Visitors queue at our outpatient reception just to ask about fees, appointments and the way.
We want a mobile reception robot in the shape of a nurse, which our own IT and technical staff will build and look after.

1. One robot. No series is planned.
2. It drives round the lobby, listens, answers aloud and shows information on a chest touch screen: at least 9 inches diagonal, its middle 850 to 1,100 mm above the floor.
3. Height 1.15 to 1.45 m. Base no more than 600 mm wide and 550 mm deep. Mass no more than 40 kg.
4. It turns round within an 800 mm circle.
5. At least 0.4 m/s, over ramps of 5 degrees and door sills of 10 mm, on dry and freshly mopped floors.
6. Eight hours on a charge, at an average of 60 W.
7. The charging dock is chosen: 29.2 V, 3 A, for a 25.6 V battery. Its front is 60 mm wide and 100 mm high, with contacts 72 and 89 mm above the floor, and they may land 20 mm off centre.
8. A push of 45 N on the middle of the screen, on level floor, lifts no wheel.
9. Anyone can stop it by hand. The stop withstands a 100 N blow, works without software, halts the robot within 150 mm on level floor, and holds until reset.
10. When stopped, one person can wheel it away with 40 N or less, also with a flat battery.
11. It notices obstacles in front, behind and beside it. We can mark routes on the floor.
12. Our staff can reach battery and electronics with hand tools.
13. Cost matters: a middle-priced machine, with ordinary bought units where possible.
14. A local metal and prototype workshop makes the parts. It has no laminating, and we won't pay for moulds.

---

**A tall figure on a small base**

The hard needs pull against each other. At 1.3 m tall, with the screen's middle at 979 mm, a 45 N push makes 44 N m about the rear wheels. I plan for 35 kg; the pieces add up to about 36 kg, or 353 N. A 5 degree ramp asks 353 × sin 5° = 31 N, and rolling about 10 N. A 10 mm sill turns out to ask most of all.

**Where the wheels stand**

Two driven wheels at the rear and two free ones in front would be simplest. But the robot then turns about its rear axle. With that axle where my rear wheels stand, the front lobes lie 450 mm ahead and 236 mm out, so it sweeps a circle of about 1,020 mm. With the driven axle near the middle it sweeps about 700 mm.

So there are six wheels: the driven pair, one free pair 172 mm ahead and one 228 mm behind. Swivel castors with 30 mm of trail could bring the rear footing in to 198 mm, and the push limit drops to 39 N. Moving their pivots back to make up for it, with room to swing, takes about 620 mm of depth against 550. Double-row omni wheels, 100 mm across on fixed axles, keep their footing and still roll sideways.

**How hard to press the tyres down**

With six rigid wheels, the driven pair would hang 172 × tan 5° × 228/400 = 8.6 mm clear at the foot of a ramp. Each drive therefore slides on two upright 10 mm rods, 12 mm down and 10 mm up.

Sprung tyres give no footing against tipping, so their load has a ceiling. With the weight 12 mm behind the axle (an estimate), 353 × 0.216 − T × 0.228 must exceed 44 N m: T is at most 141 N. There is a floor too. A 10 mm sill asks 30/40 of the load on the front omni wheels, which is (76 − 0.228 T) / 0.4; with 7 N of rolling and a friction of 0.7, T is at least 133 N.

Four springs of 0.59 N/mm, pressed from 72 to 38 mm, give 20 N each. With the drives' own 59 N, T is about 139 N. The front omni wheels then carry (76 − 0.228 × 139) / 0.4 = 111 N, and the sill asks 84 N. With those wheels 30 mm nearer the axle it would ask 90 N, which with 7 N of rolling leaves the tyres no margin. The battery sits 12 mm behind the axle and both motors point rearward, against the weight of screen and arms, so that the rear wheels stay down under braking.

**Drives that stop, and can be pushed**

| Per wheel | Torque |
|---|---|
| Ramp, speeding up at 0.3 m/s² | 52 N × 0.0625 / 2 = 1.6 N m |
| 10 mm sill | (84 + 7) N × 0.0625 / 2 = 2.8 N m |
| Motor, rated and peak | 2.5 and 5 N m |

A 24 V, 50 W motor with a 40:1 gearbox turns the 125 mm wheel at 75 rpm, or 0.49 m/s. An in-line motor doesn't fit: can, brake and encoder are 118 mm long without gears, and only 83 mm lie between mount and centre line. A right-angle gearbox leaves the middle to the battery. A worm would hold by itself, but couldn't be wheeled away, so I take a hypoid gear that turns backward, and a spring-applied brake. Brake and gear friction give about 2.9 N m a wheel, or 93 N.

A keyed jaw coupling for 12.5 N m joins gearbox and axle. Two 6001 bearings sit in a milled aluminium carrier. If half the robot's weight lands on one wheel, the outer bearing takes 177 × 46/20 = 407 N, well within its rating.

**A steel spine in a nylon figure**

Glass-fibre or thermoformed shells need a mould each, for one robot. I print them in PA12 with walls of mostly 3.5 mm (4 mm in the base cover), then fill and paint them. Printing also gives bosses, spigots and vents without tools.

The shells could carry the load themselves, but the waist joint has only about an eighth of the bending stiffness of a 40 × 40 × 3 mm steel tube, and two hatches cut the shells open. So a tube carries hips, torso and screen. The 45 N push bends its foot with 45 × 0.77 = 35 N m: about 7 MPa, and 0.3 mm at the screen from the tube's own bending.

The tube stands on a 5 mm steel deck, on four hexagon pillars above the battery. The 5 mm chassis below is laser-cut, with four tabs bent up to hold the cover. Arms and neck are fixed: nothing in the brief asks them to move.

**Screen and stop button**

A bent 4 mm steel bracket holds a 10.8 inch touch display, leaning back 18 degrees toward a standing reader. The stop button stands upright on the back, 104 mm behind the axle and inside the wheelbase, so a blow presses the robot onto its wheels. A button struck from behind would push the robot over.

**Stopping without software**

The button breaks the supply of a self-holding relay, which feeds the drive relay's coil and both brakes. The controller can switch the drives on only while that relay holds. A reset button restores it, and a second button frees the brakes while held.

The battery is a 25.6 V, 20 Ah lithium iron phosphate pack behind a 15 A fuse. Five ultrasonic sensors watch front, rear and flanks, and a line sensor follows the marked route. An optical floor sensor shows when the tyres slip.

Leads rise along the spine under ties. Those to the drives have slack for 22 mm of travel, and those to the torso hatch hang in a loop, so that it lifts off.

**Assembly and service**

Everything screwed to the chassis from below goes on first, so the chassis is turned over once. Then come drives, tray and boards, deck with spine, hips, torso with arms, screen, head and hatches. The battery slides in from the front. Last come the base cover, in two halves round the standing column, and a cotton scarf at the waist. Six screws and two sensor plugs free both halves, and battery, drives and boards lie open.

**Check against the brief**

- Number: met, one robot from shop parts and bought units, without moulds.
- Screen: met; 10.8 inches, middle at 979 mm.
- Speech: microphone, amplifier and speakers are in the model; whether it hears and is heard in a busy lobby has to be tested.
- Size: met; 1,300 mm high, 542 × 530 mm. That leaves 20 mm of depth for the contact edge, front and rear together: about 10 mm each, and an edge that thin must still be found.
- Mass: met as drawn, at 35 to 36 kg. That leaves about 4 kg for the changes below and any ballast; to be weighed with them.
- Turning circle: met, about 700 mm, or 720 with the contact edge.
- Speed: met, 0.49 m/s.
- Ramps: met. On a mopped floor (friction 0.4) the tyres pull 56 N against 41 N at steady speed, so the controller speeds it up at no more than 0.3 m/s², which asks 11 N more.
- Sills: dry, the tyres pull 97 N against 84 N for the sill and about 7 N of rolling. That leaves 6 N, before the weight of the changes below, and about 1.4 kg over the axle uses it up. The tyres' own climb is tighter still: on the sill's edge they pull 139 × tan (35° − 32.9°) = 5 N forward, against about 6 N of rolling. So from a standstill it is missed; at speed, to be tested. Mopped, missed: the limit is about 3.5 mm. Would the buyer let us ramp the sills at 5 degrees? Climbing them would take larger wheels all round, the driven ones about 355 mm, and a base 550 mm deep has no room for those. Without the ramps this need stays missed.
- Running time: met when new, 512 Wh / 60 W = 8.5 h. A battery that has lost 7% falls short and must be replaced.
- Dock: met; the strips are flat for 28 mm either side of centre, and the rear lobes leave about 58 mm there, where the dock's front needs 30 + 20.
- Push on the screen: 45 N on paper, with no margin. At 35 kg it would be 43 N. To be tested, with ballast low in front if it fails.
- Stop: about 80 mm dry and 110 mm mopped, to be tested, as is the 100 N blow. Downhill on a mopped ramp it runs further. The button is on the back, so a visitor in front must reach round: missed there. A second, upright one in series must go on a shoulder, and take the same blow. Its seat, 36 mm deep and clear of head and arm socket, has to be worked out.
- Wheeling away: about 25 N with the release button held, to be tested. With a flat battery the rear cover must come off first, to reach the brake levers: missed. The levers need pull cables to a sprung handle on the back, high enough to hold while pushing. How the cables follow the moving drives, and still let the rear cover off, has to be worked out.
- Obstacles: low ones to be tested, higher ones missed. The sensors look out 41 to 72 mm above the floor and can miss overhanging things. There is no bumper, and the robot can push with 97 N until slip is noticed. A soft contact edge round the base must trip the self-holding relay; it must leave the dock's notch free, where only the rear sensor watches. The robot runs on for 80 mm or more after a touch, far more than the edge gives way, so the force on a leg must be measured. Further sensors must watch higher up; their number and places have to be worked out.
- Service: met, though cameras and mouth speaker are reached only through the crown of the bonded head.
- Cost: not costed. Bought units, printing and workshop hours must be priced before release, and the buyer asked what sum "middle-priced" means.

Three more hazards stay open. Nothing senses a stair, so the marked route must keep well away. Drop sensors, set high in the base cover at the front, rear and both flanks, must trip the same relay at least 250 mm before a wheel reaches an edge. Their aim, and how they read dark or wet floors, have to be worked out. Down a mopped ramp only 56 − 31 = 25 N brakes the 36 kg, which takes about 175 mm, after some 35 mm before the brakes bite. The controller must therefore hold it to 0.4 m/s there, which makes about 145 mm in all. And with the wheels blocked, 353 × 0.184 = 65 N m overturns the robot forward: 64 N at the shoulders, or less, as the springs lift the tail. With the front omni wheels 142 mm ahead of the axle instead of 172, it would be 54 N m, or 53 N. Sideways it goes over soonest, at 353 × 0.178 = 63 N m, or 62 N. A leaning test must show what ballast it needs besides, within the 40 kg. Ballast loads the omni wheels, so it can go in only if the sills are ramped.

The model that follows doesn't yet have the second stop button, the brake handle, the contact edge, the higher sensors or the drop sensors, and I won't release it without every one.

design.py (build123d, millimetres) builds the pieces and their assembly, and ends with product, the parts list, where each made piece names the folder of its shop programs. Its other words: bodies: what moves as one, the first standing still; joins: how the copies of a body hold; joints: a tree, each at 0 in the pose drawn; stops: copies that meet at the end of a range; rolls: how it runs on the floor; springs: their two ends; cables: drawn only; order: each copy with the way it comes from, and how far; show: about six seconds of the product at work; along: threaded on before the wire is fixed; in_place: wound, tied or threaded where it sits; yearly: how many are made in a year; spec: the ratings, loads, sizes and flows of such a product; drives: what moves each axis. Part 1 of 4:

FILE: design.py
"""Hospital reception robot in the shape of a nurse: a rigid figure with a chest screen, on a two-wheel drive base."""

import math
from functools import cache

from build123d import *


X, Y, Z = Vector(1, 0, 0), Vector(0, 1, 0), Vector(0, 0, 1)
UP, DOWN = (Align.CENTER, Align.CENTER, Align.MIN), (Align.CENTER, Align.CENTER, Align.MAX)
CUT, KEEP = Mode.SUBTRACT, Mode.INTERSECT
LEFT, RIGHT = 1, -1  # the robot's own sides, as the sign of x; it faces -y
FRONT, REAR = -1, 1
CLEAR = {2.2: 2.4, 3: 3.4, 4: 4.5, 5: 5.5, 6: 6.6, 8: 9}  # ISO 273 medium clearance holes
PITCH = {3: 0.5, 4: 0.7, 5: 0.8, 6: 1, 8: 1.25}
INSERT_LENGTH = {3: 6, 4: 8, 5: 8}
WASHER = {4: (9, 4.3, 0.8), 5: (10, 5.3, 1), 6: (12, 6.4, 1.6)}  # ISO 7089
RIVET_NUT_D, RIVET_NUT_RIM, RIVET_NUT_LONG = 9, 10, 13  # M6, small countersunk head, as set
PLAY = 0.3  # between printed pieces, a side
LEAD = 0.5  # lead-in chamfer

# ---------------------------------------------------------------- the skin
WALL, BASE_WALL = 3.5, 4
RIM_Z, COLUMN_Z, HIP_Z, HEM_Z, WAIST_Z, NECK_Z, HEAD_Z, CAP_Z = 50, 293, 465, 474, 803, 1086, 1099, 1236

# Base cover: height, half width, depth to the front, depth to the rear, how strongly it is lobed
BASE = [(RIM_Z, 266, 231, 287, 1), (62, 270, 235, 290, 1), (80, 271, 236, 288, 1), (105, 265, 232, 272, 1), (130, 249, 215, 243, 1), (160, 219, 185, 203, 0.97),
        (200, 178, 145, 154, 0.85), (240, 139, 108, 113, 0.6), (270, 111, 85, 86, 0.3), (COLUMN_Z, 91, 68, 68, 0)]
# The plan of one lobe, from the middle valley to the side valley, in shares of half width and depth
LOBE = {FRONT: [(0, 0.825), (0.17, 0.86), (0.35, 0.926), (0.54, 0.983), (0.72, 1), (0.87, 0.94), (0.97, 0.8), (1, 0.61), (0.975, 0.41), (0.91, 0.2), (0.86, 0)],
        REAR: [(0, 0.8), (0.17, 0.84), (0.35, 0.925), (0.53, 0.99), (0.69, 1), (0.81, 0.92), (0.9, 0.76), (0.965, 0.57), (0.975, 0.38), (0.92, 0.19), (0.86, 0)]}
BASE_TOP, SEAM_THICK, SEAM_WIDE, SEAM_DOWEL_IN = 12, 6, 13, 7.5
SEAM_DOWEL_Z, DOWEL_HOLE = (155, 230), 3.3
SEAM_SCREW_AT, SEAM_BOSS_D, SEAM_WAY_D = (94, 262), 17, 10.5  # the rear half is screwed to the front half
COVER_GAP, MOUTH_PLAY = 0.6, 1.2  # under and round the column, so that the halves slide off

# Upright shells: height, half width, front, back
COLUMN = [(COLUMN_Z, 91, -68, 68), (304, 86, -65, 65), (322, 83, -64, 64), (400, 81, -62, 62), (445, 82, -63, 63), (HIP_Z, 83, -64, 64)]
HIPS = [(HEM_Z, 97, -74, 74), (477, 102, -78, 78), (484, 105, -80, 80), (520, 114, -86, 86), (568, 128, -94, 94), (627, 137, -99, 99), (670, 139, -100, 100),
        (710, 134, -96, 96), (740, 121, -89, 89), (758, 107, -81, 81), (775, 89, -70, 70), (790, 74, -61, 61), (WAIST_Z, 68, -57, 57)]
TORSO = [(WAIST_Z, 68, -57, 57), (821, 68, -57, 57), (845, 76, -63, 62), (874, 89, -71, 69), (920, 110, -84, 78), (970, 128, -94, 84), (1015, 140, -97, 84),
         (1045, 139, -95, 76), (1066, 129, -87, 66), (1077, 113, -72, 57), (1083, 97, -57, 50), (NECK_Z, 76, -45, 45)]
BUST = [(843, 22, -54, -24), (850, 46, -66, -8), (860, 65, -73, 10), (878, 82, -80, 20), (905, 95, -89, 20), (945, 100, -97, 20), (985, 86, -91, 10), (1010, 60, -76, -10)]
HEAD = [(HEAD_Z, 42, -42, 42), (1108, 57, -54, 56), (1128, 79, -69, 76), (1153, 94, -81, 90), (1182, 99, -88, 96), (1212, 96, -87, 93), (1234, 85, -81, 83), (1252, 70, -71, 69)]
CAP = [(0, 86, -84, 84), (20, 81, -79, 79), (40, 74, -72, 72), (52, 69, -67, 67), (58, 63, -61, 61), (60, 54, -52, 52)]
# How full each section is: 2 is an ellipse
COLUMN_FULL, HIP_FULL, TORSO_FULL, HEAD_FULL, CAP_FULL, ARM_FULL = 2, 2.3, 2.5, 2.1, 2.3, 2.3
# The sunken V of the skirt and the crease below it: height, half width, depth
APRON = [(488, 1, 0.6), (505, 1, 0.7), (522, 2, 1.2), (545, 13, 3.5), (565, 24, 3.5), (611, 41, 3.5), (662, 50, 3.5), (712, 54, 3), (745, 55, 1)]
BUTTON_X, BUTTON_Z, BUTTON_D, BUTTON_HIGH, BUTTON_DIMPLE = 100, 705, 11, 2, 4  # on the two pockets
COLUMN_LINE_Z, LINE_WIDE, LINE_DEEP, DIMPLE_DEEP = 453, 2, 1, 0.6
SHOULDER_LINE_X, SHOULDER_LINE_Z, SHOULDER_LINE_SLOPE = 170, 986, 15  # the crease under each shoulder falls toward the chest

# Upper arm: height, inside, outside, front, back
UPPER_ARM = [(792, 166, 182, -20, -4), (797, 154, 193, -34, 10), (808, 146, 201, -44, 19), (828, 140, 209, -52, 27), (855, 137, 218, -54, 35), (894, 134, 221, -51, 40),
             (930, 133, 218, -48, 42), (960, 127, 213, -47, 42), (994, 116, 206, -46, 42), (1027, 112, 197, -41, 37), (1044, 113, 177, -31, 27), (1053, 120, 146, -14, 10)]
SHOULDER_X, SHOULDER_Y, SHOULDER_Z = 130, -3, 1018
# Each arm's peg sits in a socket of the torso, and is screwed from the back
PEG, PEG_LONG, PEG_CORNER, PEG_BORE, PEG_WALL, ARM_SCREW_GRID, ARM_SCREW_GRIP = (30, 44), 26, 4, 10, 5, 24, 8
# From the elbow through the wrist to the knuckles: x, y, z of the middle, half height, half thickness
FOREARM = {LEFT: [(180, -10, 832, 12, 12), (175, -17, 829, 25, 25), (167, -28, 825, 35, 35), (153, -45, 820, 39, 39), (127, -76, 812, 37, 34), (100, -108, 804, 31, 27),
                  (78, -128, 796, 28, 22), (58, -141, 790, 33, 18), (40, -147, 784, 38, 15), (24, -149, 777, 37, 12), (14, -149, 773, 32, 8)],
           RIGHT: [(-180, -10, 832, 12, 12), (-175, -17, 829, 25, 25), (-168, -28, 824, 35, 35), (-156, -43, 816, 39, 39), (-133, -69, 803, 36, 34), (-110, -93, 788, 31, 27),
                   (-88, -109, 775, 28, 22), (-68, -117, 765, 31, 17), (-48, -119, 757, 35, 13), (-28, -118, 750, 36, 11), (-14, -116, 746, 32, 8)]}
CUFF_ROW, WRIST_ROW = 3, 6
WRIST_LIP, WRIST_LIP_LONG = 1, 5
CUFF_BACK, CUFF_R, CUFF_BEAD, FLUTE_R, FLUTE_DEEP, FLUTE_ANGLES = 10, 38, 2.5, 6, 1.4, (48, 128)
WRIST_PLUG_D, WRIST_PLUG_LONG = 28, 14
# Thumb and four fingers, in the same form; the left hand lies over the right
FINGERS = {LEFT: [[(50, -144, 801, 15, 10), (18, -146, 816, 9, 8), (-6, -144, 817, 7, 7), (-27, -142, 822, 5, 5)],
                  [(36, -147, 800, 10, 8), (2, -150, 790, 9, 8), (-32, -149, 779, 8, 7), (-59, -146, 770, 6, 5)],
                  [(34, -149, 780, 9, 7), (2, -151, 770, 8, 8), (-28, -150, 759, 7, 7), (-54, -147, 753, 5, 5)],
                  [(38, -148, 766, 8, 7), (6, -150, 753, 8, 7), (-22, -149, 743, 7, 7), (-48, -146, 738, 5, 5)],
                  [(56, -143, 771, 9, 8), (28, -147, 746, 7, 7), (2, -147, 733, 6, 6), (-25, -144, 728, 4, 4)]],
           RIGHT: [[(-66, -116, 773, 15, 10), (-36, -114, 786, 9, 8), (-10, -112, 787, 7, 7), (12, -110, 785, 5, 5)],
                   [(-36, -118, 768, 10, 7), (4, -116, 758, 9, 8), (38, -112, 746, 8, 7), (66, -106, 739, 6, 5)],
                   [(-36, -118, 753, 9, 7), (0, -117, 743, 8, 8), (30, -114, 732, 8, 7), (53, -109, 722, 5, 5)],
                   [(-42, -118, 741, 9, 7), (-6, -117, 728, 8, 8), (20, -115, 717, 8, 7), (42, -111, 711, 6, 5)],
                   [(-68, -116, 751, 10, 8), (-42, -117, 724, 9, 8), (-12, -115, 709, 8, 7), (15, -112, 701, 5, 5)]]}

# Neck, head and cap
NECK_D, NECK_ROUND, NECK_SPIGOT_D, NECK_SPIGOT_HIGH, NECK_BORE, NECK_SCREW_AT = 82, 4, 44, 4, 36, 21
TORSO_TOP, HEAD_FLOOR, HEAD_DECK = 12, 5, 4
PARTING = [(-12, HEAD_Z - 3), (-42, 1126), (-42, 1208), (-70, 1255)]  # y, z of the seam between face and head shell
HEAD_DOWEL_X, HEAD_DOWEL_Z = 69, 1150
SOCKET_X, EYE_Z, SOCKET_LONG, SOCKET_ROUND, SOCKET_DEEP, SOCKET_TURN = 46, 1190, 66, 38, 10, 28
PUPIL_X, PUPIL_WIDE, PUPIL_HIGH, PUPIL_Y, LENS_D = 36, 16, 24, -77, 8
CAMERA_Y, CAMERA_SIDE, CAMERA_HOLES = -58, 26, 20
MOUTH_Z, MOUTH_HOLES, MOUTH_STEP, MOUTH_HOLE_D, MOUTH_SAG = 1137, 7, 5.8, 3, 0.05
SPEAKER, SPEAKER_HOLES, MOUTH_SEAT_Y = (40, 20, 8), 48, -55
EAR_X, EAR_Y, EAR_Z, EAR_D, EAR_THICK, EAR_SPIGOT_D = 91, 4, 1186, 60, 13, 30
CAP_TILT, CROWN, CAP_TAB_DEEP, CAP_SCREW_X = 5, (110, 124, 25), 22, 18
MIC_Y, MIC, MIC_Z, MIC_HIGH, MIC_SLOPE = -73, (35, 13), 1066, 10.5, 28
MIC_FLOOR, MIC_WAY = 3, (18, 10)  # the slot passes the microphone's USB-A plug, 16 x 8 over its moulding

# Spigots between the shells, as half axes of ellipses
BASE_MOUTH, COLUMN_BORE, WAIST_SPIGOT, SPIGOT_WALL, SPIGOT_HIGH = (60, 46), (77.5, 58.5), (60, 49), 4, 12
COLUMN_FLOOR, HIP_COLLAR = 5, (86, 67)
# Rear hatches: height of the middle, width, height, y of the seat, corner radius of the way in
HIP_HATCH, TORSO_HATCH = (630, 170, 204, 62, 30), (982, 160, 154, 48, 24)
HATCH_LEDGE, HATCH_CORNER, HATCH_GAP, HATCH_GRIP, VENT_WIDE, VENT_STEP = 8, 11, 0.5, 6, 3.5, 8
FAN, FAN_THICK, FAN_HOLES, FAN_X, FAN_Z, BACK_SPEAKER_X, HATCH_SEAT_Y = 60, 15, 50, -26, 960, 38, 62
# The stop button stands upright on a pod of the torso's hatch, in an IEC 60947-5-1 hole of 22.3 to 22.7: a blow on it presses the robot onto its wheels
STOP_Y, STOP_Z, STOP_PANEL, STOP_D = 104, 1045, 5, 22
POD_WIDE, POD_HIGH, POD_FRONT, POD_ROUND = 46, 49, 62, 8
# The reset button and the brake release button lie flush on two bosses beside it
PUSH_X, PUSH_Y, PUSH_Z, PUSH_D, PUSH_PANEL, PUSH_BOSS_D, PUSH_BOSS_DEEP = 44, 86, 1018, 16, 4, 30, 14

# Screen
SCREEN_Y, SCREEN_Z, SCREEN_TILT = -151, 979, 18
CASE, CASE_CORNER, BEZEL_THICK, BOX_DEEP, BOX_WALL = (282, 182), 10, 3, 25, 4
WINDOW, WINDOW_UP, BEZEL_SCREW_GRID = (240, 135), 2.5, (266, 166)
DISPLAY, DISPLAY_THICK, GASKET_THICK, GASKET_WIDE, GASKET_SQUEEZE = (254, 150), 6, 2, 6, 0.7
VESA, SCREEN_WAY, SCREEN_WAY_UP = 75, (32, 58), 4  # VESA MIS-D 75
BRACKET_WIDE, BRACKET_THICK, BRACKET_TOP, BRACKET_WEB, BRACKET_LIP, BRACKET_SCREW_Z = 90, 4, 1018, 63, 47, (965, 995)
CHEST_WINDOW, CHEST_WINDOW_Z = (94, 102), 971

# Scarf: the band round the waist, and the room that its ends hang in (height, inside, outside, half depth of the pleats)
SCARF_BAND = [(787, 79, -65, 65), (792, 81, -68, 68), (798, 77, -65, 65), (802, 73, -62, 62), (807, 76, -65, 65), (813, 76, -65, 65), (818, 71, -60, 60)]
SCARF_ENDS = [(392, 128, 190, 16), (432, 124, 193, 16), (529, 129, 187, 15), (600, 135, 180, 13), (657, 139, 173, 11), (700, 135, 165, 9), (731, 125, 155, 8),
              (760, 104, 131, 6), (778, 85, 110, 4), (797, 75, 90, 3)]
SCARF_Y, SCARF_PLEATS, CLOTH, FRINGE_D, FRINGE_SWAY = 20, 3.25, 5, 3, (4, -3, 1)
# Each end: height of its lower edge, the shares of the width that it spans, how far it lies behind the other, and its fringes' lengths
SCARF_LAYERS = [(437, 0, 0.5, 0, (58, 50, 66, 74, 78)), (394, 0.42, 1, 7, (72, 86, 78, 90, 84, 66, 60))]

PLATE, SHEET = 5, 2
WHEEL_D, WHEEL_WIDE, TRACK, RIM_D = 125, 30, 360, 100
AXLE_Z, DROOP, RISE = WHEEL_D / 2, 12, 10
CARRIER_THICK, CARRIER_LONG, CARRIER_BELOW, CARRIER_ABOVE = 32, 120, 18, 33  # below and above the axle
CARRIER_HIGH = CARRIER_BELOW + CARRIER_ABOVE
BUSH_LONG = 49  # under its flange; it ends 2 inside the carrier, whose bore takes the lower bump ring
BUMP_D, BUMP_BORE, BUMP_THICK = 18, 10.5, 3  # slips over the guide rod, and is bonded to its seat
FLOOR_Z = AXLE_Z + CARRIER_ABOVE - BUSH_LONG - DROOP - BUMP_THICK  # top of the chassis
CHASSIS_Z = FLOOR_Z - PLATE
CHASSIS_END, CHASSIS_NOSE, CHASSIS_ARM_X, CHASSIS_CORNER, WHEEL_NOTCH_X = 19, 130, 90, 4, 160  # the ends lie past the omni axles
# Each wing of the chassis ends in a tab, bent up below the cover's rim; a foot of the cover is screwed to it from the side
WING_Y, WING_WIDE, TAB_X, TAB_TOP, TAB_SCREW_Z = 78, 30, 218, RIM_Z - 1, 42
COVER_FOOT, COVER_FOOT_ROUND, COVER_POST_D = (18, 20, 28), 6, 16

# Along the left axle, from the wheel inward
HUB_SPACER, AXLE_SPACER = 7, 12
BEARING_BORE, BEARING_D, BEARING_WIDE, BEARING_RING_D = 12, 28, 8, 17.1  # 6001-2RS in an H7 seat
HUB_X = TRACK / 2 - WHEEL_WIDE / 2
CARRIER_X = HUB_X - HUB_SPACER  # outer face
SEAT_DEEP, SEAT_LIP_D = 2 * BEARING_WIDE + AXLE_SPACER, 25
COLLAR_X, COLLAR_D, COLLAR_LONG = CARRIER_X - SEAT_DEEP, 16, 6
STUB_D, STUB_PLAY, STUB_LONG = 12, 0.02, 12
AXLE_LONG = SEAT_DEEP + HUB_SPACER + WHEEL_WIDE - 1
KEY, KEY_LONG, KEY_AT, KEY_DEEP, HUB_KEY_DEEP, COUPLING_KEY_LONG = 4, 16, 45, 2.5, 1.8, 10  # DIN 6885 A
AXLE_TAP, AXLE_DRILL, WASHER_D, WASHER_THICK = 11, 15, 22, 3
SPACER_BORE, RING_D, RING_BORE = 12.1, 27.9, 24
RETAINER, RETAINER_BORE, RETAINER_GRID, RETAINER_TAP, RETAINER_DRILL = 36, 20, 27, 8, 11
TIE_GRID, TIE_SINK_D, TIE_SINK = (52, 20), 9.5, 14
# The motor mount's spigot sits in the carrier's H7 lip, and the gearbox's pilot in the mount's H7 bore: the shafts are in line within 0.05
MOUNT_D, MOUNT_LONG, MOUNT_FLOOR, MOUNT_WAY_D, MOUNT_KEY_WAY_D = 66, 43, 2, 18, 6
MOTOR_PILOT_D, PILOT_LONG, PILOT_PLAY = 32, 3, 0.03
MOTOR_X = CARRIER_X - CARRIER_THICK - MOUNT_LONG  # the gearbox's face
GEARBOX, GEARBOX_AT, GEARBOX_TAP = (58, 90, 34), (11, 11), 12  # both faces have the pilot and the threads, so that both motors point to the rear
COUPLING_D, COUPLING_LONG, COUPLING_HUB = 30, 35, 11  # both shafts end flush with their hubs, clear of the spider
COUPLING_X = COLLAR_X - COLLAR_LONG - STUB_LONG + COUPLING_HUB - COUPLING_LONG
HUBS = (COUPLING_HUB / 2, COUPLING_LONG - COUPLING_HUB / 2)  # their middles, with a key and a set screw each
MOTOR_CAN_UP, MOTOR_CAN_D, MOTOR_CAN_LONG, BRAKE_LONG, ENCODER_D, ENCODER_LONG = 17, 42, 72, 28, 38, 18
MOTOR_PLUG_Y, MOTOR_PLUG_HIGH = {"motor": 76, "brake": 150, "encoder": 166}, 25  # behind the axle, and above the can's axis
BRAKE_LEVER, BRAKE_LEVER_Y = (16, 8, 3), 136  # frees the brake by hand if the battery is dead; under the rear cover
BRAKE_Y = GEARBOX_AT[1] + GEARBOX[1] / 2 + MOTOR_CAN_LONG
GEAR_RATIO, MOTOR_RPM = 40, 3000

# Suspension. Each tyre carries 70 N: its drive's own 29 N and two springs. Of the robot's 353 N, that leaves 111 N on the front omni wheels and 103 N on the rear ones, so that
#   the tyres pull 97 N on a dry floor (friction 0.7) and 56 N on a mopped one (0.4); driving asks 21 N, a slope of 5 degrees 31 N more, and a sill of 10 mm, taken dry, 84 N;
#   the tyres stay pressed down until the front wheels stand 21 mm higher; the foot of that slope takes 9 of the 12 mm of droop;
#   the front wheels stay down under 45 N on the screen, and the rear wheels up to 3.7 m/s2 of braking, where the brakes give 2.6;
#   with its wheels blocked, it takes 65 N m to overturn the robot forward, 63 sideways and 76 backward: 17% of its weight at the shoulders, or more
GUIDE_X, GUIDE_Y, GUIDE_D = CARRIER_X - CARRIER_THICK / 2, 44, 10  # h6 shaft
GUIDE_SPIGOT_D, GUIDE_SPIGOT_PLAY, GUIDE_SPIGOT_LONG, GUIDE_FLATS, GUIDE_FLATS_LONG = 8, 0.02, PLATE - 0.5, 8, 8  # the spigot sits in a reamed hole of the chassis
# LMK10LUU ball bushings. They float in the carrier until it is on its rods, and their flanges are screwed down then
BUSH_D, BUSH_PLAY, BUSH_HOLE, BUSH_FLANGE_SIDE, BUSH_FLANGE, BUSH_GRID, BUSH_SINK_D, BUSH_SINK = 19, 0.05, 19.5, 30, 6, 20.5, 8, 4.4
BUSH_TAP, BUSH_DRILL = 10, 13
SPRING_WIRE, SPRING_D, SPRING_COILS, SPRING_FITTED, SPRING_FREE = 1.6, 24, 10, 38, 72  # 0.59 N/mm: 20 N as fitted, 13 and 26 N at the stops
BUSH_Z = AXLE_Z + CARRIER_ABOVE
SPRING_Z = BUSH_Z + BUSH_FLANGE
GUIDE_TOP = SPRING_Z + SPRING_FITTED
GUIDE_TAP, GUIDE_DRILL = 16, 20
SPRING_CAP_D, CAP_SLEEVE_D, CAP_BORE, SPRING_CAP_THICK, SPRING_CAP_SLEEVE = 26, 20, 10.2, 4, SPRING_FITTED - RISE - BUMP_THICK

# Omni wheels and sonars
OMNI_D, OMNI_X, OMNI_Y, OMNI_ROW, OMNI_ROLLERS, ROLLER_D, ROLLER_LONG, OMNI_SLEEVE = 100, 168, {FRONT: -172, REAR: 228}, 10.5, 9, 19, 19, 44
BLOCK, BLOCK_BORE, BLOCK_SCREW_Y, BLOCK_TAP, BLOCK_DRILL = (24, 32, 30), 8.2, 10, 14, 18
BLOCK_X = OMNI_X - OMNI_SLEEVE / 2  # outer face
SONAR_X, SONAR_Y, SONAR_Z, REAR_SONAR_Z = 119, -206, 41, 47  # the front pair looks out wholly below the cover's rim
SIDE_SONAR_AT = (262, 140, 72)  # in the flank of each rear lobe, which leads when the robot turns
HOLDER, HOLDER_FOOT, HOLDER_SCREW_X, HOLDER_SCREW_Y = (54, 24, 14), (26, 32, 4), 105, (-183, -169)
SONAR_BOARD, SONAR_CAN_D, SONAR_CAN_LONG, SONAR_CANS, SONAR_PLUG_UP = (45, 20), 16, 12, 26, 6  # HC-SR04
LINE_SENSOR, LINE_SENSOR_Y, LINE_SENSOR_HOLES = (72, 16, 14), -104, 82
FLOOR_SENSOR, FLOOR_SENSOR_Y, FLOOR_SENSOR_HOLES = (26, 16, 10), -84, 36

# Battery, deck and spine
BATTERY, PAD_THICK, TRAY_PLAY, TRAY_HIGH, TRAY_LIP, TRAY_NOTCH, TRAY_SCREW_GRID = (80, 222, 145), 3, 1, 25, 11, 7, (44, 80)
BATTERY_Y, BATTERY_Z = 12, FLOOR_Z + SHEET + PAD_THICK  # as far back as the cover allows, against the weight of screen and arms
STRAP_X, STRAP_Y, STRAP_WIDE, STRAP_THICK, STRAP_SLOT = BATTERY[0] / 2, 70, 25, 1.5, 31
PILLAR_AT, PILLAR_FLATS, PILLAR_LONG, PILLAR_TAP, PILLAR_DRILL = (118, 75), 16, 165, 16, 21
DECK_Z, DECK_MARGIN = FLOOR_Z + PILLAR_LONG, 14
DECK_TOP = DECK_Z + PLATE
GROMMET_AT, GROMMET_HOLE, GROMMET_BORE = (-68, -62), 26, 20
SMALL_GROMMET_AT, SMALL_GROMMET_HOLE, SMALL_GROMMET_BORE = (-124, -103), 18, 14  # passes the line sensor's plug
FOOT, FOOT_GRID, FOOT_VENT = 96, 72, 20
SPINE, SPINE_WALL, SPINE_CORNER, SPINE_LONG, SPINE_Z = 40, 3, 4, 815, DECK_TOP + PLATE
BAY_SCREW_Z, BAY_POSTS = (560, 713), [(66, 600), (50, 712)]
SHOULDER_SCREW_Z, SHOULDER_POSTS, POST_D = (930, 990), [(60, 932), (60, 988)], 13
BAY_PLATE, SHOULDER_PLATE = (630, 150, 184, 28), (960, 140, 90, 22)  # height of the middle, width, height, corner radius; each passes its hatch
PLATE_SLOT = 11  # sets the shells' height on the spine by 2 either way
TIE_Z, TIE_WIDE, TIE_THICK, TIE_ROOM = (330, 480, 830), 4.8, 1.3, 5.5
PANEL_Y = SPINE / 2 + SHEET  # rear face of bay plate and shoulder plate

# Electrics
BOARD_THICK, STANDOFF_HIGH = 1.6, 8
CONTROLLER, CONTROLLER_GRID, CONTROLLER_AT = (60, 92), (52, 84), (-77, -82)
DRIVER, DRIVER_GRID, DRIVER_AT = (56, 85), (48, 77), (117, 130)
BOARD_TOP = FLOOR_Z + STANDOFF_HIGH + BOARD_THICK
# The controller's plugs, from the middle of the board
PLUGS = {"line sensor": (-25, -29), "right sonar": (-25, -14), "left sonar": (-25, 1), "rear sonar": (-25, 15), "left encoder": (-25, 29),
         "right encoder": (25, -31), "driver": (25, -14), "stop board": (25, 5), "supply": (24, 27), "right flank": (-8, 16), "left flank": (6, 16)}
POWER_BOARD, POWER_GRID, POWER_AT = (70, 96), (62, 48), (84, 0)
POWER_TOP = DECK_TOP + STANDOFF_HIGH + BOARD_THICK
# The power board's plugs, each of another kind: where the mouth lies on its edge, and the way that it faces
POWER_PLUGS = {**{name: (x, POWER_BOARD[1] / 2, 0, 1) for name, x in (("drive", -27), ("battery", -10), ("switch", 5), ("strips", 17), ("socket", 28))},
               "converter": (-POWER_BOARD[0] / 2, -12, -1, 0), "control": (8, -POWER_BOARD[1] / 2, 0, -1)}
STOP_BOARD, STOP_GRID, STOP_BOARD_AT = (48, 84), (40, 76), (-88, -2)
STOP_PLUGS = {"controller": (-4, -30), "buttons": (18, 10), "coil": (18, -16), "right brake": (-18, 22), "left brake": (0, 34)}
SHUNT_AT, SHUNT_PLUG_X = (80, 212), 14
PLUG_PEGS, PLUG_PEG_D = {"switch": 8.5, "strips": 6.5, "socket": 4.7}, 3  # behind the mouth
RELAY_AT, SADDLE_AT, SADDLE, EAR_GRID, EAR_HIGH = (-68, 66), (0, -68), (12, 14, 4.5), 54, 3
SADDLE_GRID = 26
COMPUTER, COMPUTER_Z, CONVERTER_AT, AMPLIFIER_AT, MODULE_GRID = (112, 112, 38), 648, (-42, 565), (40, 960), 40
REAR_PANEL, REAR_PANEL_Y, REAR_PANEL_WALL, REAR_PANEL_FOOT, REAR_SCREW_AT = (100, 62, 104), OMNI_Y[REAR] + CHASSIS_END, 3, (18, 11), (40, 218)
STRIP, STRIP_Z, STRIP_HOLES, STRIP_SINK_D = (80, 12, 3), (72, 89), 64, 6.72  # ISO 10642 head
# Switch, fuse and socket stand back on a step above the strips, where the dock doesn't touch them and a hand reaches them
STEP_Z, ROW_Y, ROW_Z = 102, REAR_PANEL_Y - 22, 118
SWITCH_X, SWITCH_CUT, FUSE_X, FUSE_D, JACK_X, JACK_D = -26, (30, 11), 6, 12, 32, 8
LUG_THICK, LUG_OFFSET, LUG_LONG = 0.8, 6, 11
RELAY, MODULE = (28, 28, 25), (50, 30, 22)
DRIVER_PLUGS = {"supply": (0, 34), "right motor": (-19, 22), "left motor": (-8, -32), "logic": (-20, -22)}
PLUG_HIGH, PACK_PLUG_X, PACK_PLUG_Z, DISPLAY_PLUG_UP = 8, 16, 134, -14
PORT_Y, PORT_Z, PORT_OUT = 40, (622, 640, 658, 676), 8
STOP_LONG, PUSH_LONG, SWITCH_LONG, FUSE_LONG, JACK_LONG = 36, 24, 26, 40, 13


# ---------------------------------------------------------------- places
def spot(point, way, across=None):
    """A place whose z points along way. For a screw: the face that its head bears on, z toward the driver."""
    return Location(Plane(Vector(point), x_dir=across, z_dir=way))


def corners(x, y):
    return [(i * x, j * y) for j in (FRONT, REAR) for i in (LEFT, RIGHT)]


def grid(wide, high=None):
    return corners(wide / 2, (high or wide) / 2)


def sunk(places, depth):
    return [p * Pos(0, 0, -depth) for p in places]


def on_axle(x):
    """On the left drive axle, z outward and x upward."""
    return spot((x, 0, AXLE_Z), X, Z)


def both(*places):
    """The left drive's places, then the right's: but for its motor, the right drive is the left one turned half round."""
    return [Rot(0, 0, turn) * p for turn in (0, 180) for p in places]


def on_back(x, y, z):
    """On an upright face that looks to the rear; x stays x, y points down."""
    return spot((x, y, z), Y, X)


def hatch_screws(hatch):
    z, wide, high, seat, _ = hatch
    return [on_back(u, seat + HATCH_GRIP, z + v) for u, v in grid(wide - 2 * HATCH_CORNER, high - 2 * HATCH_CORNER)]


def seam_dowels(end, side):
    """The dowels of one quarter of the base cover: two in the middle seam, two in the side seam."""
    return ([spot((0, end * (valleys(end, z)[0] - SEAM_DOWEL_IN), z), X) for z in SEAM_DOWEL_Z],
            [spot((side * (valleys(end, z)[1] - SEAM_DOWEL_IN), 0, z), Y) for z in SEAM_DOWEL_Z])


def valleys(end, z):
    """How far the middle valley and the side valley of the base cover lie from the axis."""
    _, a, *depths, k = row_at(BASE, z)
    return depths[end == REAR] * (k * LOBE[end][0][1] + 1 - k), a * (k * LOBE[end][-1][0] + 1 - k)


SCREEN = spot((0, SCREEN_Y, SCREEN_Z), (0, -math.cos(math.radians(SCREEN_TILT)), math.sin(math.radians(SCREEN_TILT))), X)  # the bezel's face
CASE_DEEP = BEZEL_THICK + BOX_DEEP
CAP_SEAT = Pos(0, 0, CAP_Z) * Rot(-CAP_TILT, 0, 0)
GUIDES = both(*(Pos(GUIDE_X, j * GUIDE_Y) for j in (FRONT, REAR)))
MOTORS = [on_axle(MOTOR_X - GEARBOX[2]) * Rot(180, 0, 0), Rot(0, 0, 180) * on_axle(MOTOR_X)]
OMNIS = [spot((side * OMNI_X, OMNI_Y[end], OMNI_D / 2), X * side, Z) for side, end in corners(1, 1)]
BLOCKS = [(side * (BLOCK_X - BLOCK[0] / 2), OMNI_Y[end]) for side, end in corners(1, 1)]
SONARS = [*(spot((s * SONAR_X, SONAR_Y, SONAR_Z), -Y, X) for s in (LEFT, RIGHT)), spot((0, REAR_PANEL_Y, REAR_SONAR_Z), Y, -X),
          *(spot((s * SIDE_SONAR_AT[0], *SIDE_SONAR_AT[1:]), X * s, Y * s) for s in (LEFT, RIGHT))]
CAMERAS = [on_back(s * PUPIL_X, CAMERA_Y, EYE_Z) for s in (LEFT, RIGHT)]
EARS = [spot((s * EAR_X, EAR_Y, EAR_Z), X * s) for s in (LEFT, RIGHT)]
SPEAKERS = [on_back(0, MOUTH_SEAT_Y, MOUTH_Z), spot((BACK_SPEAKER_X, HATCH_SEAT_Y, FAN_Z), -Y, Z)]
FAN_SEAT = spot((FAN_X, HATCH_SEAT_Y, FAN_Z), -Y, X)
SHOULDERS = {s: spot((s * SHOULDER_X, SHOULDER_Y, SHOULDER_Z), X * -s, Y) for s in (LEFT, RIGHT)}  # z points into the torso, x to the rear
MIC_SEAT = Pos(0, MIC_Y, MIC_Z)
STOP_SEAT = Pos(0, STOP_Y, STOP_Z)
PUSH_SEATS = [on_back(s * PUSH_X, PUSH_Y, PUSH_Z) for s in (LEFT, RIGHT)]  # reset, release
STRIPS = [on_back(0, REAR_PANEL_Y, z) for z in STRIP_Z]
HEAD_DOWELS = [spot((s * HEAD_DOWEL_X, PARTING[1][0], HEAD_DOWEL_Z), Y) for s in (LEFT, RIGHT)]
BOARD_POSTS = [(x + u, y + v) for (x, y), holes in ((CONTROLLER_AT, CONTROLLER_GRID), (DRIVER_AT, DRIVER_GRID)) for u, v in grid(*holes)]
DECK_POSTS = [(x + u, y + v) for (x, y), holes in ((POWER_AT, POWER_GRID), (STOP_BOARD_AT, STOP_GRID)) for u, v in grid(*holes)]
MODULES = [on_back(x, PANEL_Y, z) for x, z in (CONVERTER_AT, AMPLIFIER_AT)]

COVER_SCREWS = [spot((side * (TAB_X + PLATE), end * WING_Y, TAB_SCREW_Z), X * side) for side, end in corners(1, 1)]
BLOCK_SCREWS = [spot((x, y + j * BLOCK_SCREW_Y, CHASSIS_Z), -Z) for x, y in BLOCKS for j in (FRONT, REAR)]
GUIDE_SCREWS = [g * spot((0, 0, CHASSIS_Z), -Z) for g in GUIDES]
PILLAR_SCREWS = [spot((*p, CHASSIS_Z), -Z) for p in corners(*PILLAR_AT)]
REAR_SCREWS = [spot((s * REAR_SCREW_AT[0], REAR_SCREW_AT[1], CHASSIS_Z), -Z) for s in (LEFT, RIGHT)]
TRAY_SEAT = Pos(0, BATTERY_Y, FLOOR_Z)
TRAY_SCREWS = [TRAY_SEAT * Pos(*p, SHEET) for p in grid(*TRAY_SCREW_GRID)]
HOLDER_SCREWS = [spot((s * HOLDER_SCREW_X, y, CHASSIS_Z - HOLDER_FOOT[2]), -Z) for s in (LEFT, RIGHT) for y in HOLDER_SCREW_Y]
SENSOR_SCREWS = [spot((s * holes / 2, y, CHASSIS_Z - EAR_HIGH), -Z) for holes, y in ((LINE_SENSOR_HOLES, LINE_SENSOR_Y), (FLOOR_SENSOR_HOLES, FLOOR_SENSOR_Y)) for s in (LEFT, RIGHT)]
SHUNT_SCREWS = [Pos(*SHUNT_AT) * Pos(0, j * MODULE_GRID / 2, FLOOR_Z + EAR_HIGH) for j in (FRONT, REAR)]
STRIP_SCREWS = [p * Pos(s * STRIP_HOLES / 2, 0, STRIP[2]) for p in STRIPS for s in (LEFT, RIGHT)]
DECK_PART_SCREWS = [Pos(*at) * Pos(s * x / 2, s * y / 2, DECK_TOP + EAR_HIGH) for at, x, y in ((RELAY_AT, EAR_GRID, 0), (SADDLE_AT, 0, SADDLE_GRID)) for s in (-1, 1)]
FOOT_SCREWS = [spot((*p, DECK_Z), -Z) for p in grid(FOOT_GRID)]
SEAM_SCREWS = [on_back(s * SEAM_SCREW_AT[0], SEAM_THICK, SEAM_SCREW_AT[1]) for s in (LEFT, RIGHT)]
BAY_POST_SCREWS = [on_back(s * x, PANEL_Y, z) for x, z in BAY_POSTS for s in (LEFT, RIGHT)]
SHOULDER_POST_SCREWS = [on_back(s * x, PANEL_Y, z) for x, z in SHOULDER_POSTS for s in (LEFT, RIGHT)]
SPINE_SCREWS = [on_back(0, PANEL_Y, z) for z in (*BAY_SCREW_Z, *SHOULDER_SCREW_Z)]
BRACKET_SCREWS = [spot((0, -SPINE / 2 - BRACKET_THICK, z), -Y) for z in BRACKET_SCREW_Z]
RIVET_NUTS = sunk(SPINE_SCREWS, SHEET) + sunk(BRACKET_SCREWS, BRACKET_THICK)
COMPUTER_SCREWS = [spot((u, SPINE / 2, COMPUTER_Z + v), -Y) for u, v in grid(VESA)]
MODULE_SCREWS = [m * Pos(0, j * MODULE_GRID / 2, EAR_HIGH) for m in MODULES for j in (-1, 1)]
ARM_SCREWS = [on_back(s * (SHOULDER_X - PEG_LONG / 2), SHOULDER_Y + PEG[0] / 2 + ARM_SCREW_GRIP, SHOULDER_Z + v * ARM_SCREW_GRID / 2) for s in (LEFT, RIGHT) for v in (-1, 1)]
NECK_SCREWS = [Pos(*p, HEAD_Z + HEAD_FLOOR) for p in corners(NECK_SCREW_AT, NECK_SCREW_AT)]
CAP_SCREWS = [spot((s * CAP_SCREW_X, CROWN[1] / 2 + PLAY + 4, 7 - CAP_TAB_DEEP), Y) for s in (LEFT, RIGHT)]  # from the cap's seat
BOX_SCREWS = [Pos(*p, BOX_WALL) for p in grid(VESA)]  # from the back of the screen box
CAMERA_SCREWS = [c * Pos(s * CAMERA_HOLES / 2, s * CAMERA_HOLES / 2, BOARD_THICK) for c in CAMERAS for s in (-1, 1)]
SPEAKER_SCREWS = [p * Pos(s * SPEAKER_HOLES / 2, 0, 2) for p in SPEAKERS for s in (-1, 1)]
FAN_SCREWS = [FAN_SEAT * Pos(*p, FAN_THICK) for p in grid(FAN_HOLES)]


# ---------------------------------------------------------------- features that many pieces share
def rounds(places, d, depth, start=0):
    """Cylinders that run down from each place, beginning at start below it."""
    return [Solid.make_cylinder(d / 2, depth).moved(p * Pos(0, 0, -start - depth)) for p in places]


def drill(places, d, depth, start=0, lead=0):
    """Holes in the piece that is being built, with a lead-in chamfer if asked."""
    add(rounds(places, d, depth, start), mode=CUT)
    if lead:
        add([Solid.make_cone(d / 2, d / 2 + lead, lead).moved(p) for p in sunk(places, start + lead)], mode=CUT)


def insert_holes(places, thread, start):
    drill(places, thread + 1, INSERT_LENGTH[thread] + 1.5, start)


def blind_taps(places, thread, tapped, drilled):
    drill(places, thread, tapped)
    drill(places, thread - PITCH[thread] + (0.05 if thread == 8 else 0), drilled)


def brick(x0, x1, y0, y1, z0, z1):
    return Solid.make_box(abs(x1 - x0), abs(y1 - y0), abs(z1 - z0), Plane((min(x0, x1), min(y0, y1), min(z0, z1))))


def slab(place, wide, high, corner, depth):
    """A block with round corners that rises from a place."""
    with BuildSketch(Plane(place)) as outline:
        RectangleRounded(wide, high, corner)
    return Solid.extrude(outline.sketch.face(), Plane(place).z_dir * depth)


def plug(half_axes, z0, z1, grow=0):
    """An upright block of elliptic section."""
    return Solid.extrude(Face(Wire([Edge.make_ellipse(half_axes[0] + grow, half_axes[1] + grow, Plane.XY.offset(z0))])), Z * (z1 - z0))


def turned(*profile):
    """A piece revolved about z from a profile of radius and height."""
    with BuildPart() as piece:
        with BuildSketch(Plane.XZ):
            Polygon(*profile, align=None)
        revolve(axis=Axis.Z)
    return piece.part


# ---------------------------------------------------------------- lofts
def graded(rows, count):
    """Rows at even steps, on curves that pass through the given ones and never overshoot them."""
    steps = [math.dist(a, b) for a, b in zip(rows, rows[1:])]
    rates = [[(v - u) / h for u, v in zip(a, b)] for a, b, h in zip(rows, rows[1:], steps)]
    slopes = [rates[0], *([2 * p * q / (p + q) if p * q > 0 else 0 for p, q in zip(a, b)] for a, b in zip(rates, rates[1:])), rates[-1]]
    out = []
    for i in range(count):
        s, k = i * sum(steps) / (count - 1), 0
        while k < len(steps) - 1 and s > steps[k]:
            s, k = s - steps[k], k + 1
        t, h = s / steps[k], steps[k]
        out.append(tuple((1 + 2 * t) * (1 - t) ** 2 * a + t * (1 - t) ** 2 * h * p + t * t * (3 - 2 * t) * b + t * t * (t - 1) * h * q
                         for a, b, p, q in zip(rows[k], rows[k + 1], slopes[k], slopes[k + 1])))
    return out


def row_at(rows, z):
    """The row at any height."""
    fine = graded(rows, 120)
    a, b = next((pair for pair in zip(fine, fine[1:]) if pair[1][0] >= z), fine[-2:])
    return tuple(u + (v - u) * (z - a[0]) / (b[0] - a[0]) for u, v in zip(a, b))


def inside(rows, wall, low, high, ways):
    """The rows of the room behind a wall, between two heights. ways: which way each size moves."""
    heights = [low, *(r[0] for r in rows if low + 4 < r[0] < high - 4), high]
    return [(z, *(v + way * wall * math.hypot(1, (b - a) / 4) for v, a, b, way in zip(row_at(rows, z)[1:], row_at(rows, z - 2)[1:], row_at(rows, z + 2)[1:], ways))) for z in heights]


def front_of(rows, full, x, z):
    """The y of an upright shell's front."""
    _, half, front, back = row_at(rows, z)
    return (front + back) / 2 - (back - front) / 2 * (1 - abs(x / half) ** full) ** (1 / full)


def oval(plane, a, b, full=2, arcs=2, steps=10):
    """A full oval with half axes a and b, in equal arcs. Only an ellipse may have more than two."""
    edges = []
    for arc in range(arcs):
        turns = [2 * math.pi * (arc + k / steps) / arcs for k in range(steps + 1)]
        reach = [(abs(math.cos(t)) ** full + abs(math.sin(t)) ** full) ** (-1 / full) for t in turns]
        ways = [plane.y_dir * b * math.cos(t) - plane.x_dir * a * math.sin(t) for t in (turns[0], turns[-1])]
        edges.append(Edge.make_spline([plane.from_local_coords((a * r * math.cos(t), b * r * math.sin(t))) for t, r in zip(turns, reach)], ways, parameters=turns, scale=False))
    return Wire(edges)


def upright(rows, full, wall=0, span=None, count=24):
    """A smooth body through level rows; with a wall, the room inside it over a span of heights."""
    rows = [r if len(r) == 5 else (r[0], -r[1], *r[1:]) for r in rows]
    rows = inside(rows, wall, *span, (1, -1, 1, -1)) if wall else rows
    return Solid.make_loft([oval(Plane(((x0 + x1) / 2, (y0 + y1) / 2, z)), (x1 - x0) / 2, (y1 - y0) / 2, full) for z, x0, x1, y0, y1 in graded(rows, count)])


def across(rows, k):
    """The plane across a limb at its row k: z along the limb, x upward."""
    way = (Vector(rows[min(k + 1, len(rows) - 1)][:3]) - Vector(rows[max(k - 1, 0)][:3])).normalized()
    return Plane(rows[k][:3], x_dir=Z - way * way.Z, z_dir=way)


def limb(rows, count, tip=False):
    """A smooth body along a bent line, with rows of x, y, z, half height and half thickness; tip rounds its far end."""
    if tip:
        end, (a, b) = across(rows, len(rows) - 1), rows[-1][3:]
        rows = [*rows, *((*(end.origin + end.z_dir * b * math.sin(t)), a * math.cos(t), b * math.cos(t)) for t in map(math.radians, (35, 70)))]
    rows = graded(rows, count)
    return Solid.make_loft([oval(across(rows, k), *row[3:], arcs=3, steps=4) for k, row in enumerate(rows)])


def lobe(end, wall=0):
    """A left quarter of the base cover, run a little past both seams; with a wall, the room inside it."""
    rows = inside(BASE, wall, RIM_Z - 1, COLUMN_Z - BASE_TOP, (-1.1, -1.1, -1.1, 0)) if wall else BASE
    turns = [math.pi / 2 * k / (len(LOBE[end]) - 1) for k in range(len(LOBE[end]))]
    sections = []
    for z, a, *depths, k in graded(rows, 20):
        b = depths[end == REAR]
        plan = [(a * (k * u + (1 - k) * math.sin(t)), b * (k * v + (1 - k) * math.cos(t))) for (u, v), t in zip(LOBE[end], turns)]
        plan = [(-plan[1][0], plan[1][1] - 0.06 * k * b), *plan, (plan[-2][0], -plan[-2][1]), (wall - 60, wall - 60)]
        *curve, corner = [Vector(x, end * y, z) for x, y in plan]
        sections.append(Wire([Edge.make_spline(curve, parameters=list(range(len(curve)))), Edge.make_line(curve[-1], corner), Edge.make_line(corner, curve[0])]))
    return Solid.make_loft(sections)


def apron(wall=0):
    """The scoop that sinks the V into the skirt; with a wall, its bulge on the inside."""
    sections = []
    for z, half, depth in graded(APRON[2:] if wall else APRON, 26):
        flat, z = max(half - 3, 0.4) + wall / 2, z - wall
        floor = [Vector(x, front_of(HIPS, HIP_FULL, x, z) + depth + wall, z) for x in (-flat, 0, flat)]
        mouth = [floor[2], floor[2] + (12, -12), Vector(flat + 12, -140, z), Vector(-flat - 12, -140, z), floor[0] + (-12, -12), floor[0]]
        sections.append(Wire([Edge.make_spline(floor, parameters=[0, 1, 2]), *(Edge.make_line(a, b) for a, b in zip(mouth, mouth[1:]))]))
    return Solid.make_loft(sections)


def spheroid(place, long, round_):
    """An ellipse revolved about its long axis, which is the place's x."""
    arc = Edge.make_ellipse(long, round_, start_angle=0, end_angle=180)
    return Solid.revolve(Face(Wire([arc, Edge.make_line(arc @ 1, arc @ 0)])), 360, Axis.X).moved(place)

# ---------------------------------------------------------------- base cover and column
@cache
def base_quarter(end):
    """The left quarter at the front or the rear, with its seam flanges and the post whose foot stands on the chassis. The rear one has a seat for a sonar."""
    (wide, long, high), screw = COVER_FOOT, COVER_SCREWS[0 if end == FRONT else 2]
    x, y = TAB_X - wide / 2, end * WING_Y
    heights = [RIM_Z - 2, *range(RIM_Z + 15, COLUMN_Z, 22)]
    with BuildPart() as room:
        add(lobe(end, BASE_WALL))
        for plane, k, way in ((Plane.YZ, 0, end), (Plane.XZ, 1, LEFT)):
            with BuildSketch(plane):
                with BuildLine():
                    edge = Spline([(way * (valleys(end, z)[k] - SEAM_WIDE), z) for z in heights])
                    Polyline(edge @ 1, (way * 300, heights[-1]), (way * 300, heights[0]), edge @ 0)
                make_face()
            extrude(amount=SEAM_THICK, both=True, mode=CUT)
        add([*rounds([Pos(x, y, COLUMN_Z)], COVER_POST_D, COLUMN_Z), brick(x, 300, y - WALL / 2, y + WALL / 2, FLOOR_Z + high + 2, COLUMN_Z)], mode=CUT)
        add(rounds(SEAM_SCREWS[:1], SEAM_BOSS_D, 200, -100), mode=CUT)
        if end == REAR:
            add(slab(SONARS[3] * Pos(0, 0, 1 - SONAR_CAN_LONG), *HOLDER[:2], 3, 2 * SONAR_CAN_LONG), mode=CUT)
    with BuildPart() as foot:  # round, to clear the tab's bend
        add(slab(on_back(x, y - long / 2, FLOOR_Z + high / 2), wide, high, COVER_FOOT_ROUND, long))
        chamfer(foot.faces().filter_by(Plane.XZ).edges(), 2 * LEAD)
    with BuildPart() as quarter:
        add(lobe(end))
        add(room.part, mode=CUT)
        add(brick(0, 300, 0, end * 300, 0, COLUMN_Z - COVER_GAP), mode=KEEP)
        add(foot.part)
        add(plug(BASE_MOUTH, COLUMN_Z - 1.5 * BASE_TOP, COLUMN_Z + 1, MOUTH_PLAY), mode=CUT)
        insert_holes([screw], 5, PLATE)
        drill(sum(seam_dowels(end, LEFT), []), DOWEL_HOLE, 9, -4.5)
        if end == FRONT:
            insert_holes(SEAM_SCREWS[:1], 5, SEAM_THICK)
        else:
            drill(SEAM_SCREWS[:1], CLEAR[5], SEAM_THICK)
            drill(SEAM_SCREWS[:1], SEAM_WAY_D, 100, -100)
            sonar_bores(SONARS[3] * Pos(0, 0, SONAR_CAN_LONG), 2 * SONAR_CAN_LONG)
            add(brick(-1, REAR_PANEL[0] / 2 + HATCH_GAP, 120, 300, 0, FLOOR_Z + REAR_PANEL[2] + HATCH_GAP), mode=CUT)
    return quarter.part


def mirrored(left_piece):
    with BuildPart() as piece:
        add(left_piece)
        mirror(about=Plane.YZ, mode=Mode.REPLACE)
    return piece.part


def make_front_left_cover():
    return base_quarter(FRONT)


def make_front_right_cover():
    return mirrored(base_quarter(FRONT))


def make_rear_left_cover():
    return base_quarter(REAR)


def make_rear_right_cover():
    return mirrored(base_quarter(REAR))


def line_round(rows, full, z, x=0, slope=0):
    """What a fine line takes out of an upright shell. It passes the height z at x, and rises outward by slope."""
    reach = 4 + 1.5 * slope
    return slab(Pos(x, 0, z) * Rot(0, -slope, 0), 200, 200, 1, LINE_WIDE) - upright(rows, full, LINE_DEEP, (z - reach, z + reach), 4 + slope // 3)


def spigot(half_axes, z, high):
    """A spigot that stands on z (or hangs from it), less its play, with a lead-in."""
    tip = z + high - math.copysign(1, high)
    return Solid.make_loft([Wire([Edge.make_ellipse(half_axes[0] - less, half_axes[1] - less, Plane.XY.offset(at))])
                            for at, less in ((z, PLAY), (tip, PLAY), (z + high, PLAY + 1))], ruled=True)


def make_column():
    with BuildPart() as column:
        add(upright(COLUMN, COLUMN_FULL))
        add(line_round(COLUMN, COLUMN_FULL, COLUMN_LINE_Z), mode=CUT)
        add(spigot(BASE_MOUTH, COLUMN_Z, -SPIGOT_HIGH))
        add(plug(COLUMN_BORE, COLUMN_Z + COLUMN_FLOOR, HIP_Z + 1), mode=CUT)
        add(plug(BASE_MOUTH, RIM_Z, HIP_Z, -SPIGOT_WALL), mode=CUT)
    return column.part


# ---------------------------------------------------------------- hips and torso, with their hatches
def hatch_block(hatch, grow=0, start=0, corner=None):
    z, wide, high, seat, _ = hatch
    return slab(on_back(0, seat + start, z), wide + 2 * grow, high + 2 * grow, corner or HATCH_CORNER + grow, 80)


def hatch_frame(hatch):
    """The frame round a hatch, which the shell's room leaves standing."""
    return hatch_block(hatch, WALL, -INSERT_LENGTH[4] - 3)


def open_hatch(hatch):
    """Cuts the rebate, the way in and the holes for four inserts."""
    add([hatch_block(hatch), hatch_block(hatch, -HATCH_LEDGE, -15, hatch[4])], mode=CUT)
    insert_holes(hatch_screws(hatch), 4, HATCH_GRIP)


def hatch_cover(hatch, skin, room, vents, pads=()):
    """A hatch cut from its shell's skin, with a rim, four screw bosses and rows of slots (x, z, length)."""
    screws = hatch_screws(hatch)
    with BuildPart() as hollow:
        add(room)
        add(hatch_block(hatch, -HATCH_GAP - WALL, -1), mode=KEEP)
        add([*rounds(screws, 2 * HATCH_CORNER - 5, 60, -45), *pads], mode=CUT)
    with BuildPart() as cover:
        add(skin)
        add(hatch_block(hatch, -HATCH_GAP), mode=KEEP)
        add(hollow.part, mode=CUT)
        add([slab(on_back(x, hatch[3], z), long, VENT_WIDE, VENT_WIDE / 2 - 0.25, 60) for x, z, long in vents], mode=CUT)
        drill(screws, CLEAR[4], HATCH_GRIP)
        drill(screws, 8.5, 40, -40)
    return cover.part


def posts(screws):
    """Posts from a shell's front wall back to the plate on the spine, with a web between the two on each side."""
    pairs = [(low.position, high.position) for low, high in zip(screws, screws[2:])]
    webs = [slab(spot((a + b) / 2 - Y * POST_D, -Y, b - a), (b - a).length, WALL, 1, 150) for a, b in pairs]
    return [*rounds(screws, POST_D, 160, SHEET), *webs]


@cache
def hip_bodies():
    return upright(HIPS, HIP_FULL, count=44), upright(HIPS, HIP_FULL, WALL, (HEM_Z + 6, WAIST_Z - 6), 30)


def pocket_button(side):
    """A domed button with a dimple, square to the skirt."""
    left, middle, right, low, high = (Vector(side * (BUTTON_X + u), front_of(HIPS, HIP_FULL, BUTTON_X + u, BUTTON_Z + v), BUTTON_Z + v) for u, v in ((-1, 0), (0, 0), (1, 0), (0, -1), (0, 1)))
    with BuildPart() as button:
        with Locations((0, 0, BUTTON_HIGH)):
            Cylinder(BUTTON_D / 2, BUTTON_HIGH + WALL / 2, align=DOWN)
        fillet(button.edges().filter_by(GeomType.CIRCLE).sort_by(Axis.Z)[-1], BUTTON_HIGH - LEAD)
        with Locations((0, 0, BUTTON_HIGH)):
            Cone(BUTTON_DIMPLE / 4, BUTTON_DIMPLE / 2, DIMPLE_DEEP, align=DOWN, mode=CUT)
    return button.part.moved(spot(middle, (right - left).cross(high - low) * side))


def make_hip_shell():
    skin, hollow = hip_bodies()
    with BuildPart() as room:
        add(hollow)
        add(apron(WALL), mode=CUT)
        add([*posts(BAY_POST_SCREWS), hatch_frame(HIP_HATCH)], mode=CUT)
    with BuildPart() as hips:
        add(skin)
        add(apron(), mode=CUT)
        add(room.part, mode=CUT)
        add([pocket_button(side) for side in (LEFT, RIGHT)])
        add([plug(HIP_COLLAR, HIP_Z, HEM_Z), spigot(COLUMN_BORE, HIP_Z, -SPIGOT_HIGH), spigot(WAIST_SPIGOT, WAIST_Z, SPIGOT_HIGH)])
        add([plug(COLUMN_BORE, COLUMN_Z, HEM_Z + 10, -SPIGOT_WALL), plug(WAIST_SPIGOT, WAIST_Z - 10, NECK_Z, -SPIGOT_WALL)], mode=CUT)
        open_hatch(HIP_HATCH)
        insert_holes(BAY_POST_SCREWS, 5, SHEET)
    return hips.part


def make_hip_hatch():
    """Air comes in here, and leaves by the fan in the torso's hatch."""
    return hatch_cover(HIP_HATCH, *hip_bodies(), [(s * 27, HIP_HATCH[0] + k * VENT_STEP, 44) for s in (LEFT, RIGHT) for k in range(-7, 1)])


@cache
def torso_bodies():
    return upright(TORSO, TORSO_FULL, count=34), upright(TORSO, TORSO_FULL, WALL, (WAIST_Z + SPIGOT_HIGH + 2, NECK_Z - TORSO_TOP))


def peg_socket(shoulder):
    """The room for an arm's peg, with a lead-in; the screws draw the peg against its rear wall."""
    with BuildPart() as room:
        for start, grow in ((0, PLAY + LEAD), (LEAD, PLAY)):
            with BuildSketch(Plane(shoulder * Pos(-PLAY, 0, start))):
                RectangleRounded(PEG[0] + 2 * grow, PEG[1] + 2 * grow, PEG_CORNER + grow - PLAY)
        loft()
        add(slab(shoulder * Pos(-PLAY, 0), PEG[0] + 2 * PLAY, PEG[1] + 2 * PLAY, PEG_CORNER, PEG_LONG + 2))
    return room.part


def make_torso():
    skin, hollow = torso_bodies()
    inner_x, window = SHOULDER_X - PEG_WALL, spot((0, -40, CHEST_WINDOW_Z), -Y, X)
    with BuildPart() as room:
        add(hollow)
        add(brick(-inner_x, inner_x, -200, 200, WAIST_Z, NECK_Z), mode=KEEP)
        add([*posts(SHOULDER_POST_SCREWS), hatch_frame(TORSO_HATCH), slab(MIC_SEAT * Pos(0, 0, -MIC_FLOOR), MIC[0] + 7, MIC[1] + 7, 9, 30)], mode=CUT)
        add([slab(p, *(size + 2 * PEG_WALL for size in PEG), PEG_CORNER + PEG_WALL, PEG_LONG + 1) for p in SHOULDERS.values()], mode=CUT)
        add(rounds(ARM_SCREWS, SEAM_BOSS_D, 60 + ARM_SCREW_GRIP, -60), mode=CUT)
    with BuildPart() as pad:  # hides the screen bracket
        add(slab(window, CHEST_WINDOW[0] + 2 * WALL, CHEST_WINDOW[1] + 2 * WALL, 7, 130))
        split(bisect_by=Plane(SCREEN).offset(-CASE_DEEP - HATCH_GAP), keep=Keep.BOTTOM)
    with BuildPart() as torso:
        add(skin)
        add(upright(BUST, HIP_FULL, count=16))
        add(brick(-SHOULDER_X, SHOULDER_X, -200, 200, 0, HEAD_Z), mode=KEEP)
        add(pad.part)
        add(room.part, mode=CUT)
        add([slab(window, *CHEST_WINDOW, 3, 140), plug(WAIST_SPIGOT, HIP_Z, WAIST_Z + SPIGOT_HIGH + 5), slab(MIC_SEAT, *MIC, MIC[1] / 2 - 0.5, 30)], mode=CUT)
        open_hatch(TORSO_HATCH)
        insert_holes(SHOULDER_POST_SCREWS, 5, SHEET)
        insert_holes(NECK_SCREWS, 4, HEAD_Z + HEAD_FLOOR - NECK_Z)
        drill([Pos(0, 0, NECK_Z)], NECK_SPIGOT_D, TORSO_TOP + 1, lead=LEAD)
        add([peg_socket(p) for p in SHOULDERS.values()], mode=CUT)
        drill(ARM_SCREWS, CLEAR[5], ARM_SCREW_GRIP)
        drill(ARM_SCREWS, SEAM_WAY_D, 60, -60)
        add(slab(MIC_SEAT, *MIC_WAY, 2, -MIC_FLOOR - 2), mode=CUT)
    return torso.part


def stop_pod(wall=0):
    """The pod under the stop button; with a wall, the room in it, which is open toward the spine."""
    front, back = POD_FRONT - 4 * wall, STOP_Y + POD_WIDE / 2 - wall
    with BuildPart() as pod:
        with BuildSketch(Plane.XY.offset(STOP_Z - POD_HIGH + wall)) as plan:
            with Locations((0, (front + back) / 2)):
                Rectangle(POD_WIDE - 2 * wall, back - front)
            fillet(plan.vertices().group_by(Axis.Y)[-1], POD_WIDE / 2 - wall - 1)
        extrude(amount=POD_HIGH - wall - STOP_PANEL * bool(wall))
        fillet(pod.edges().group_by(Axis.Z)[0].sort_by(Axis.Y)[1:], POD_ROUND - wall)
        fillet(pod.edges().group_by(Axis.Z)[-1].sort_by(Axis.Y)[1:], 2)
    return pod.part
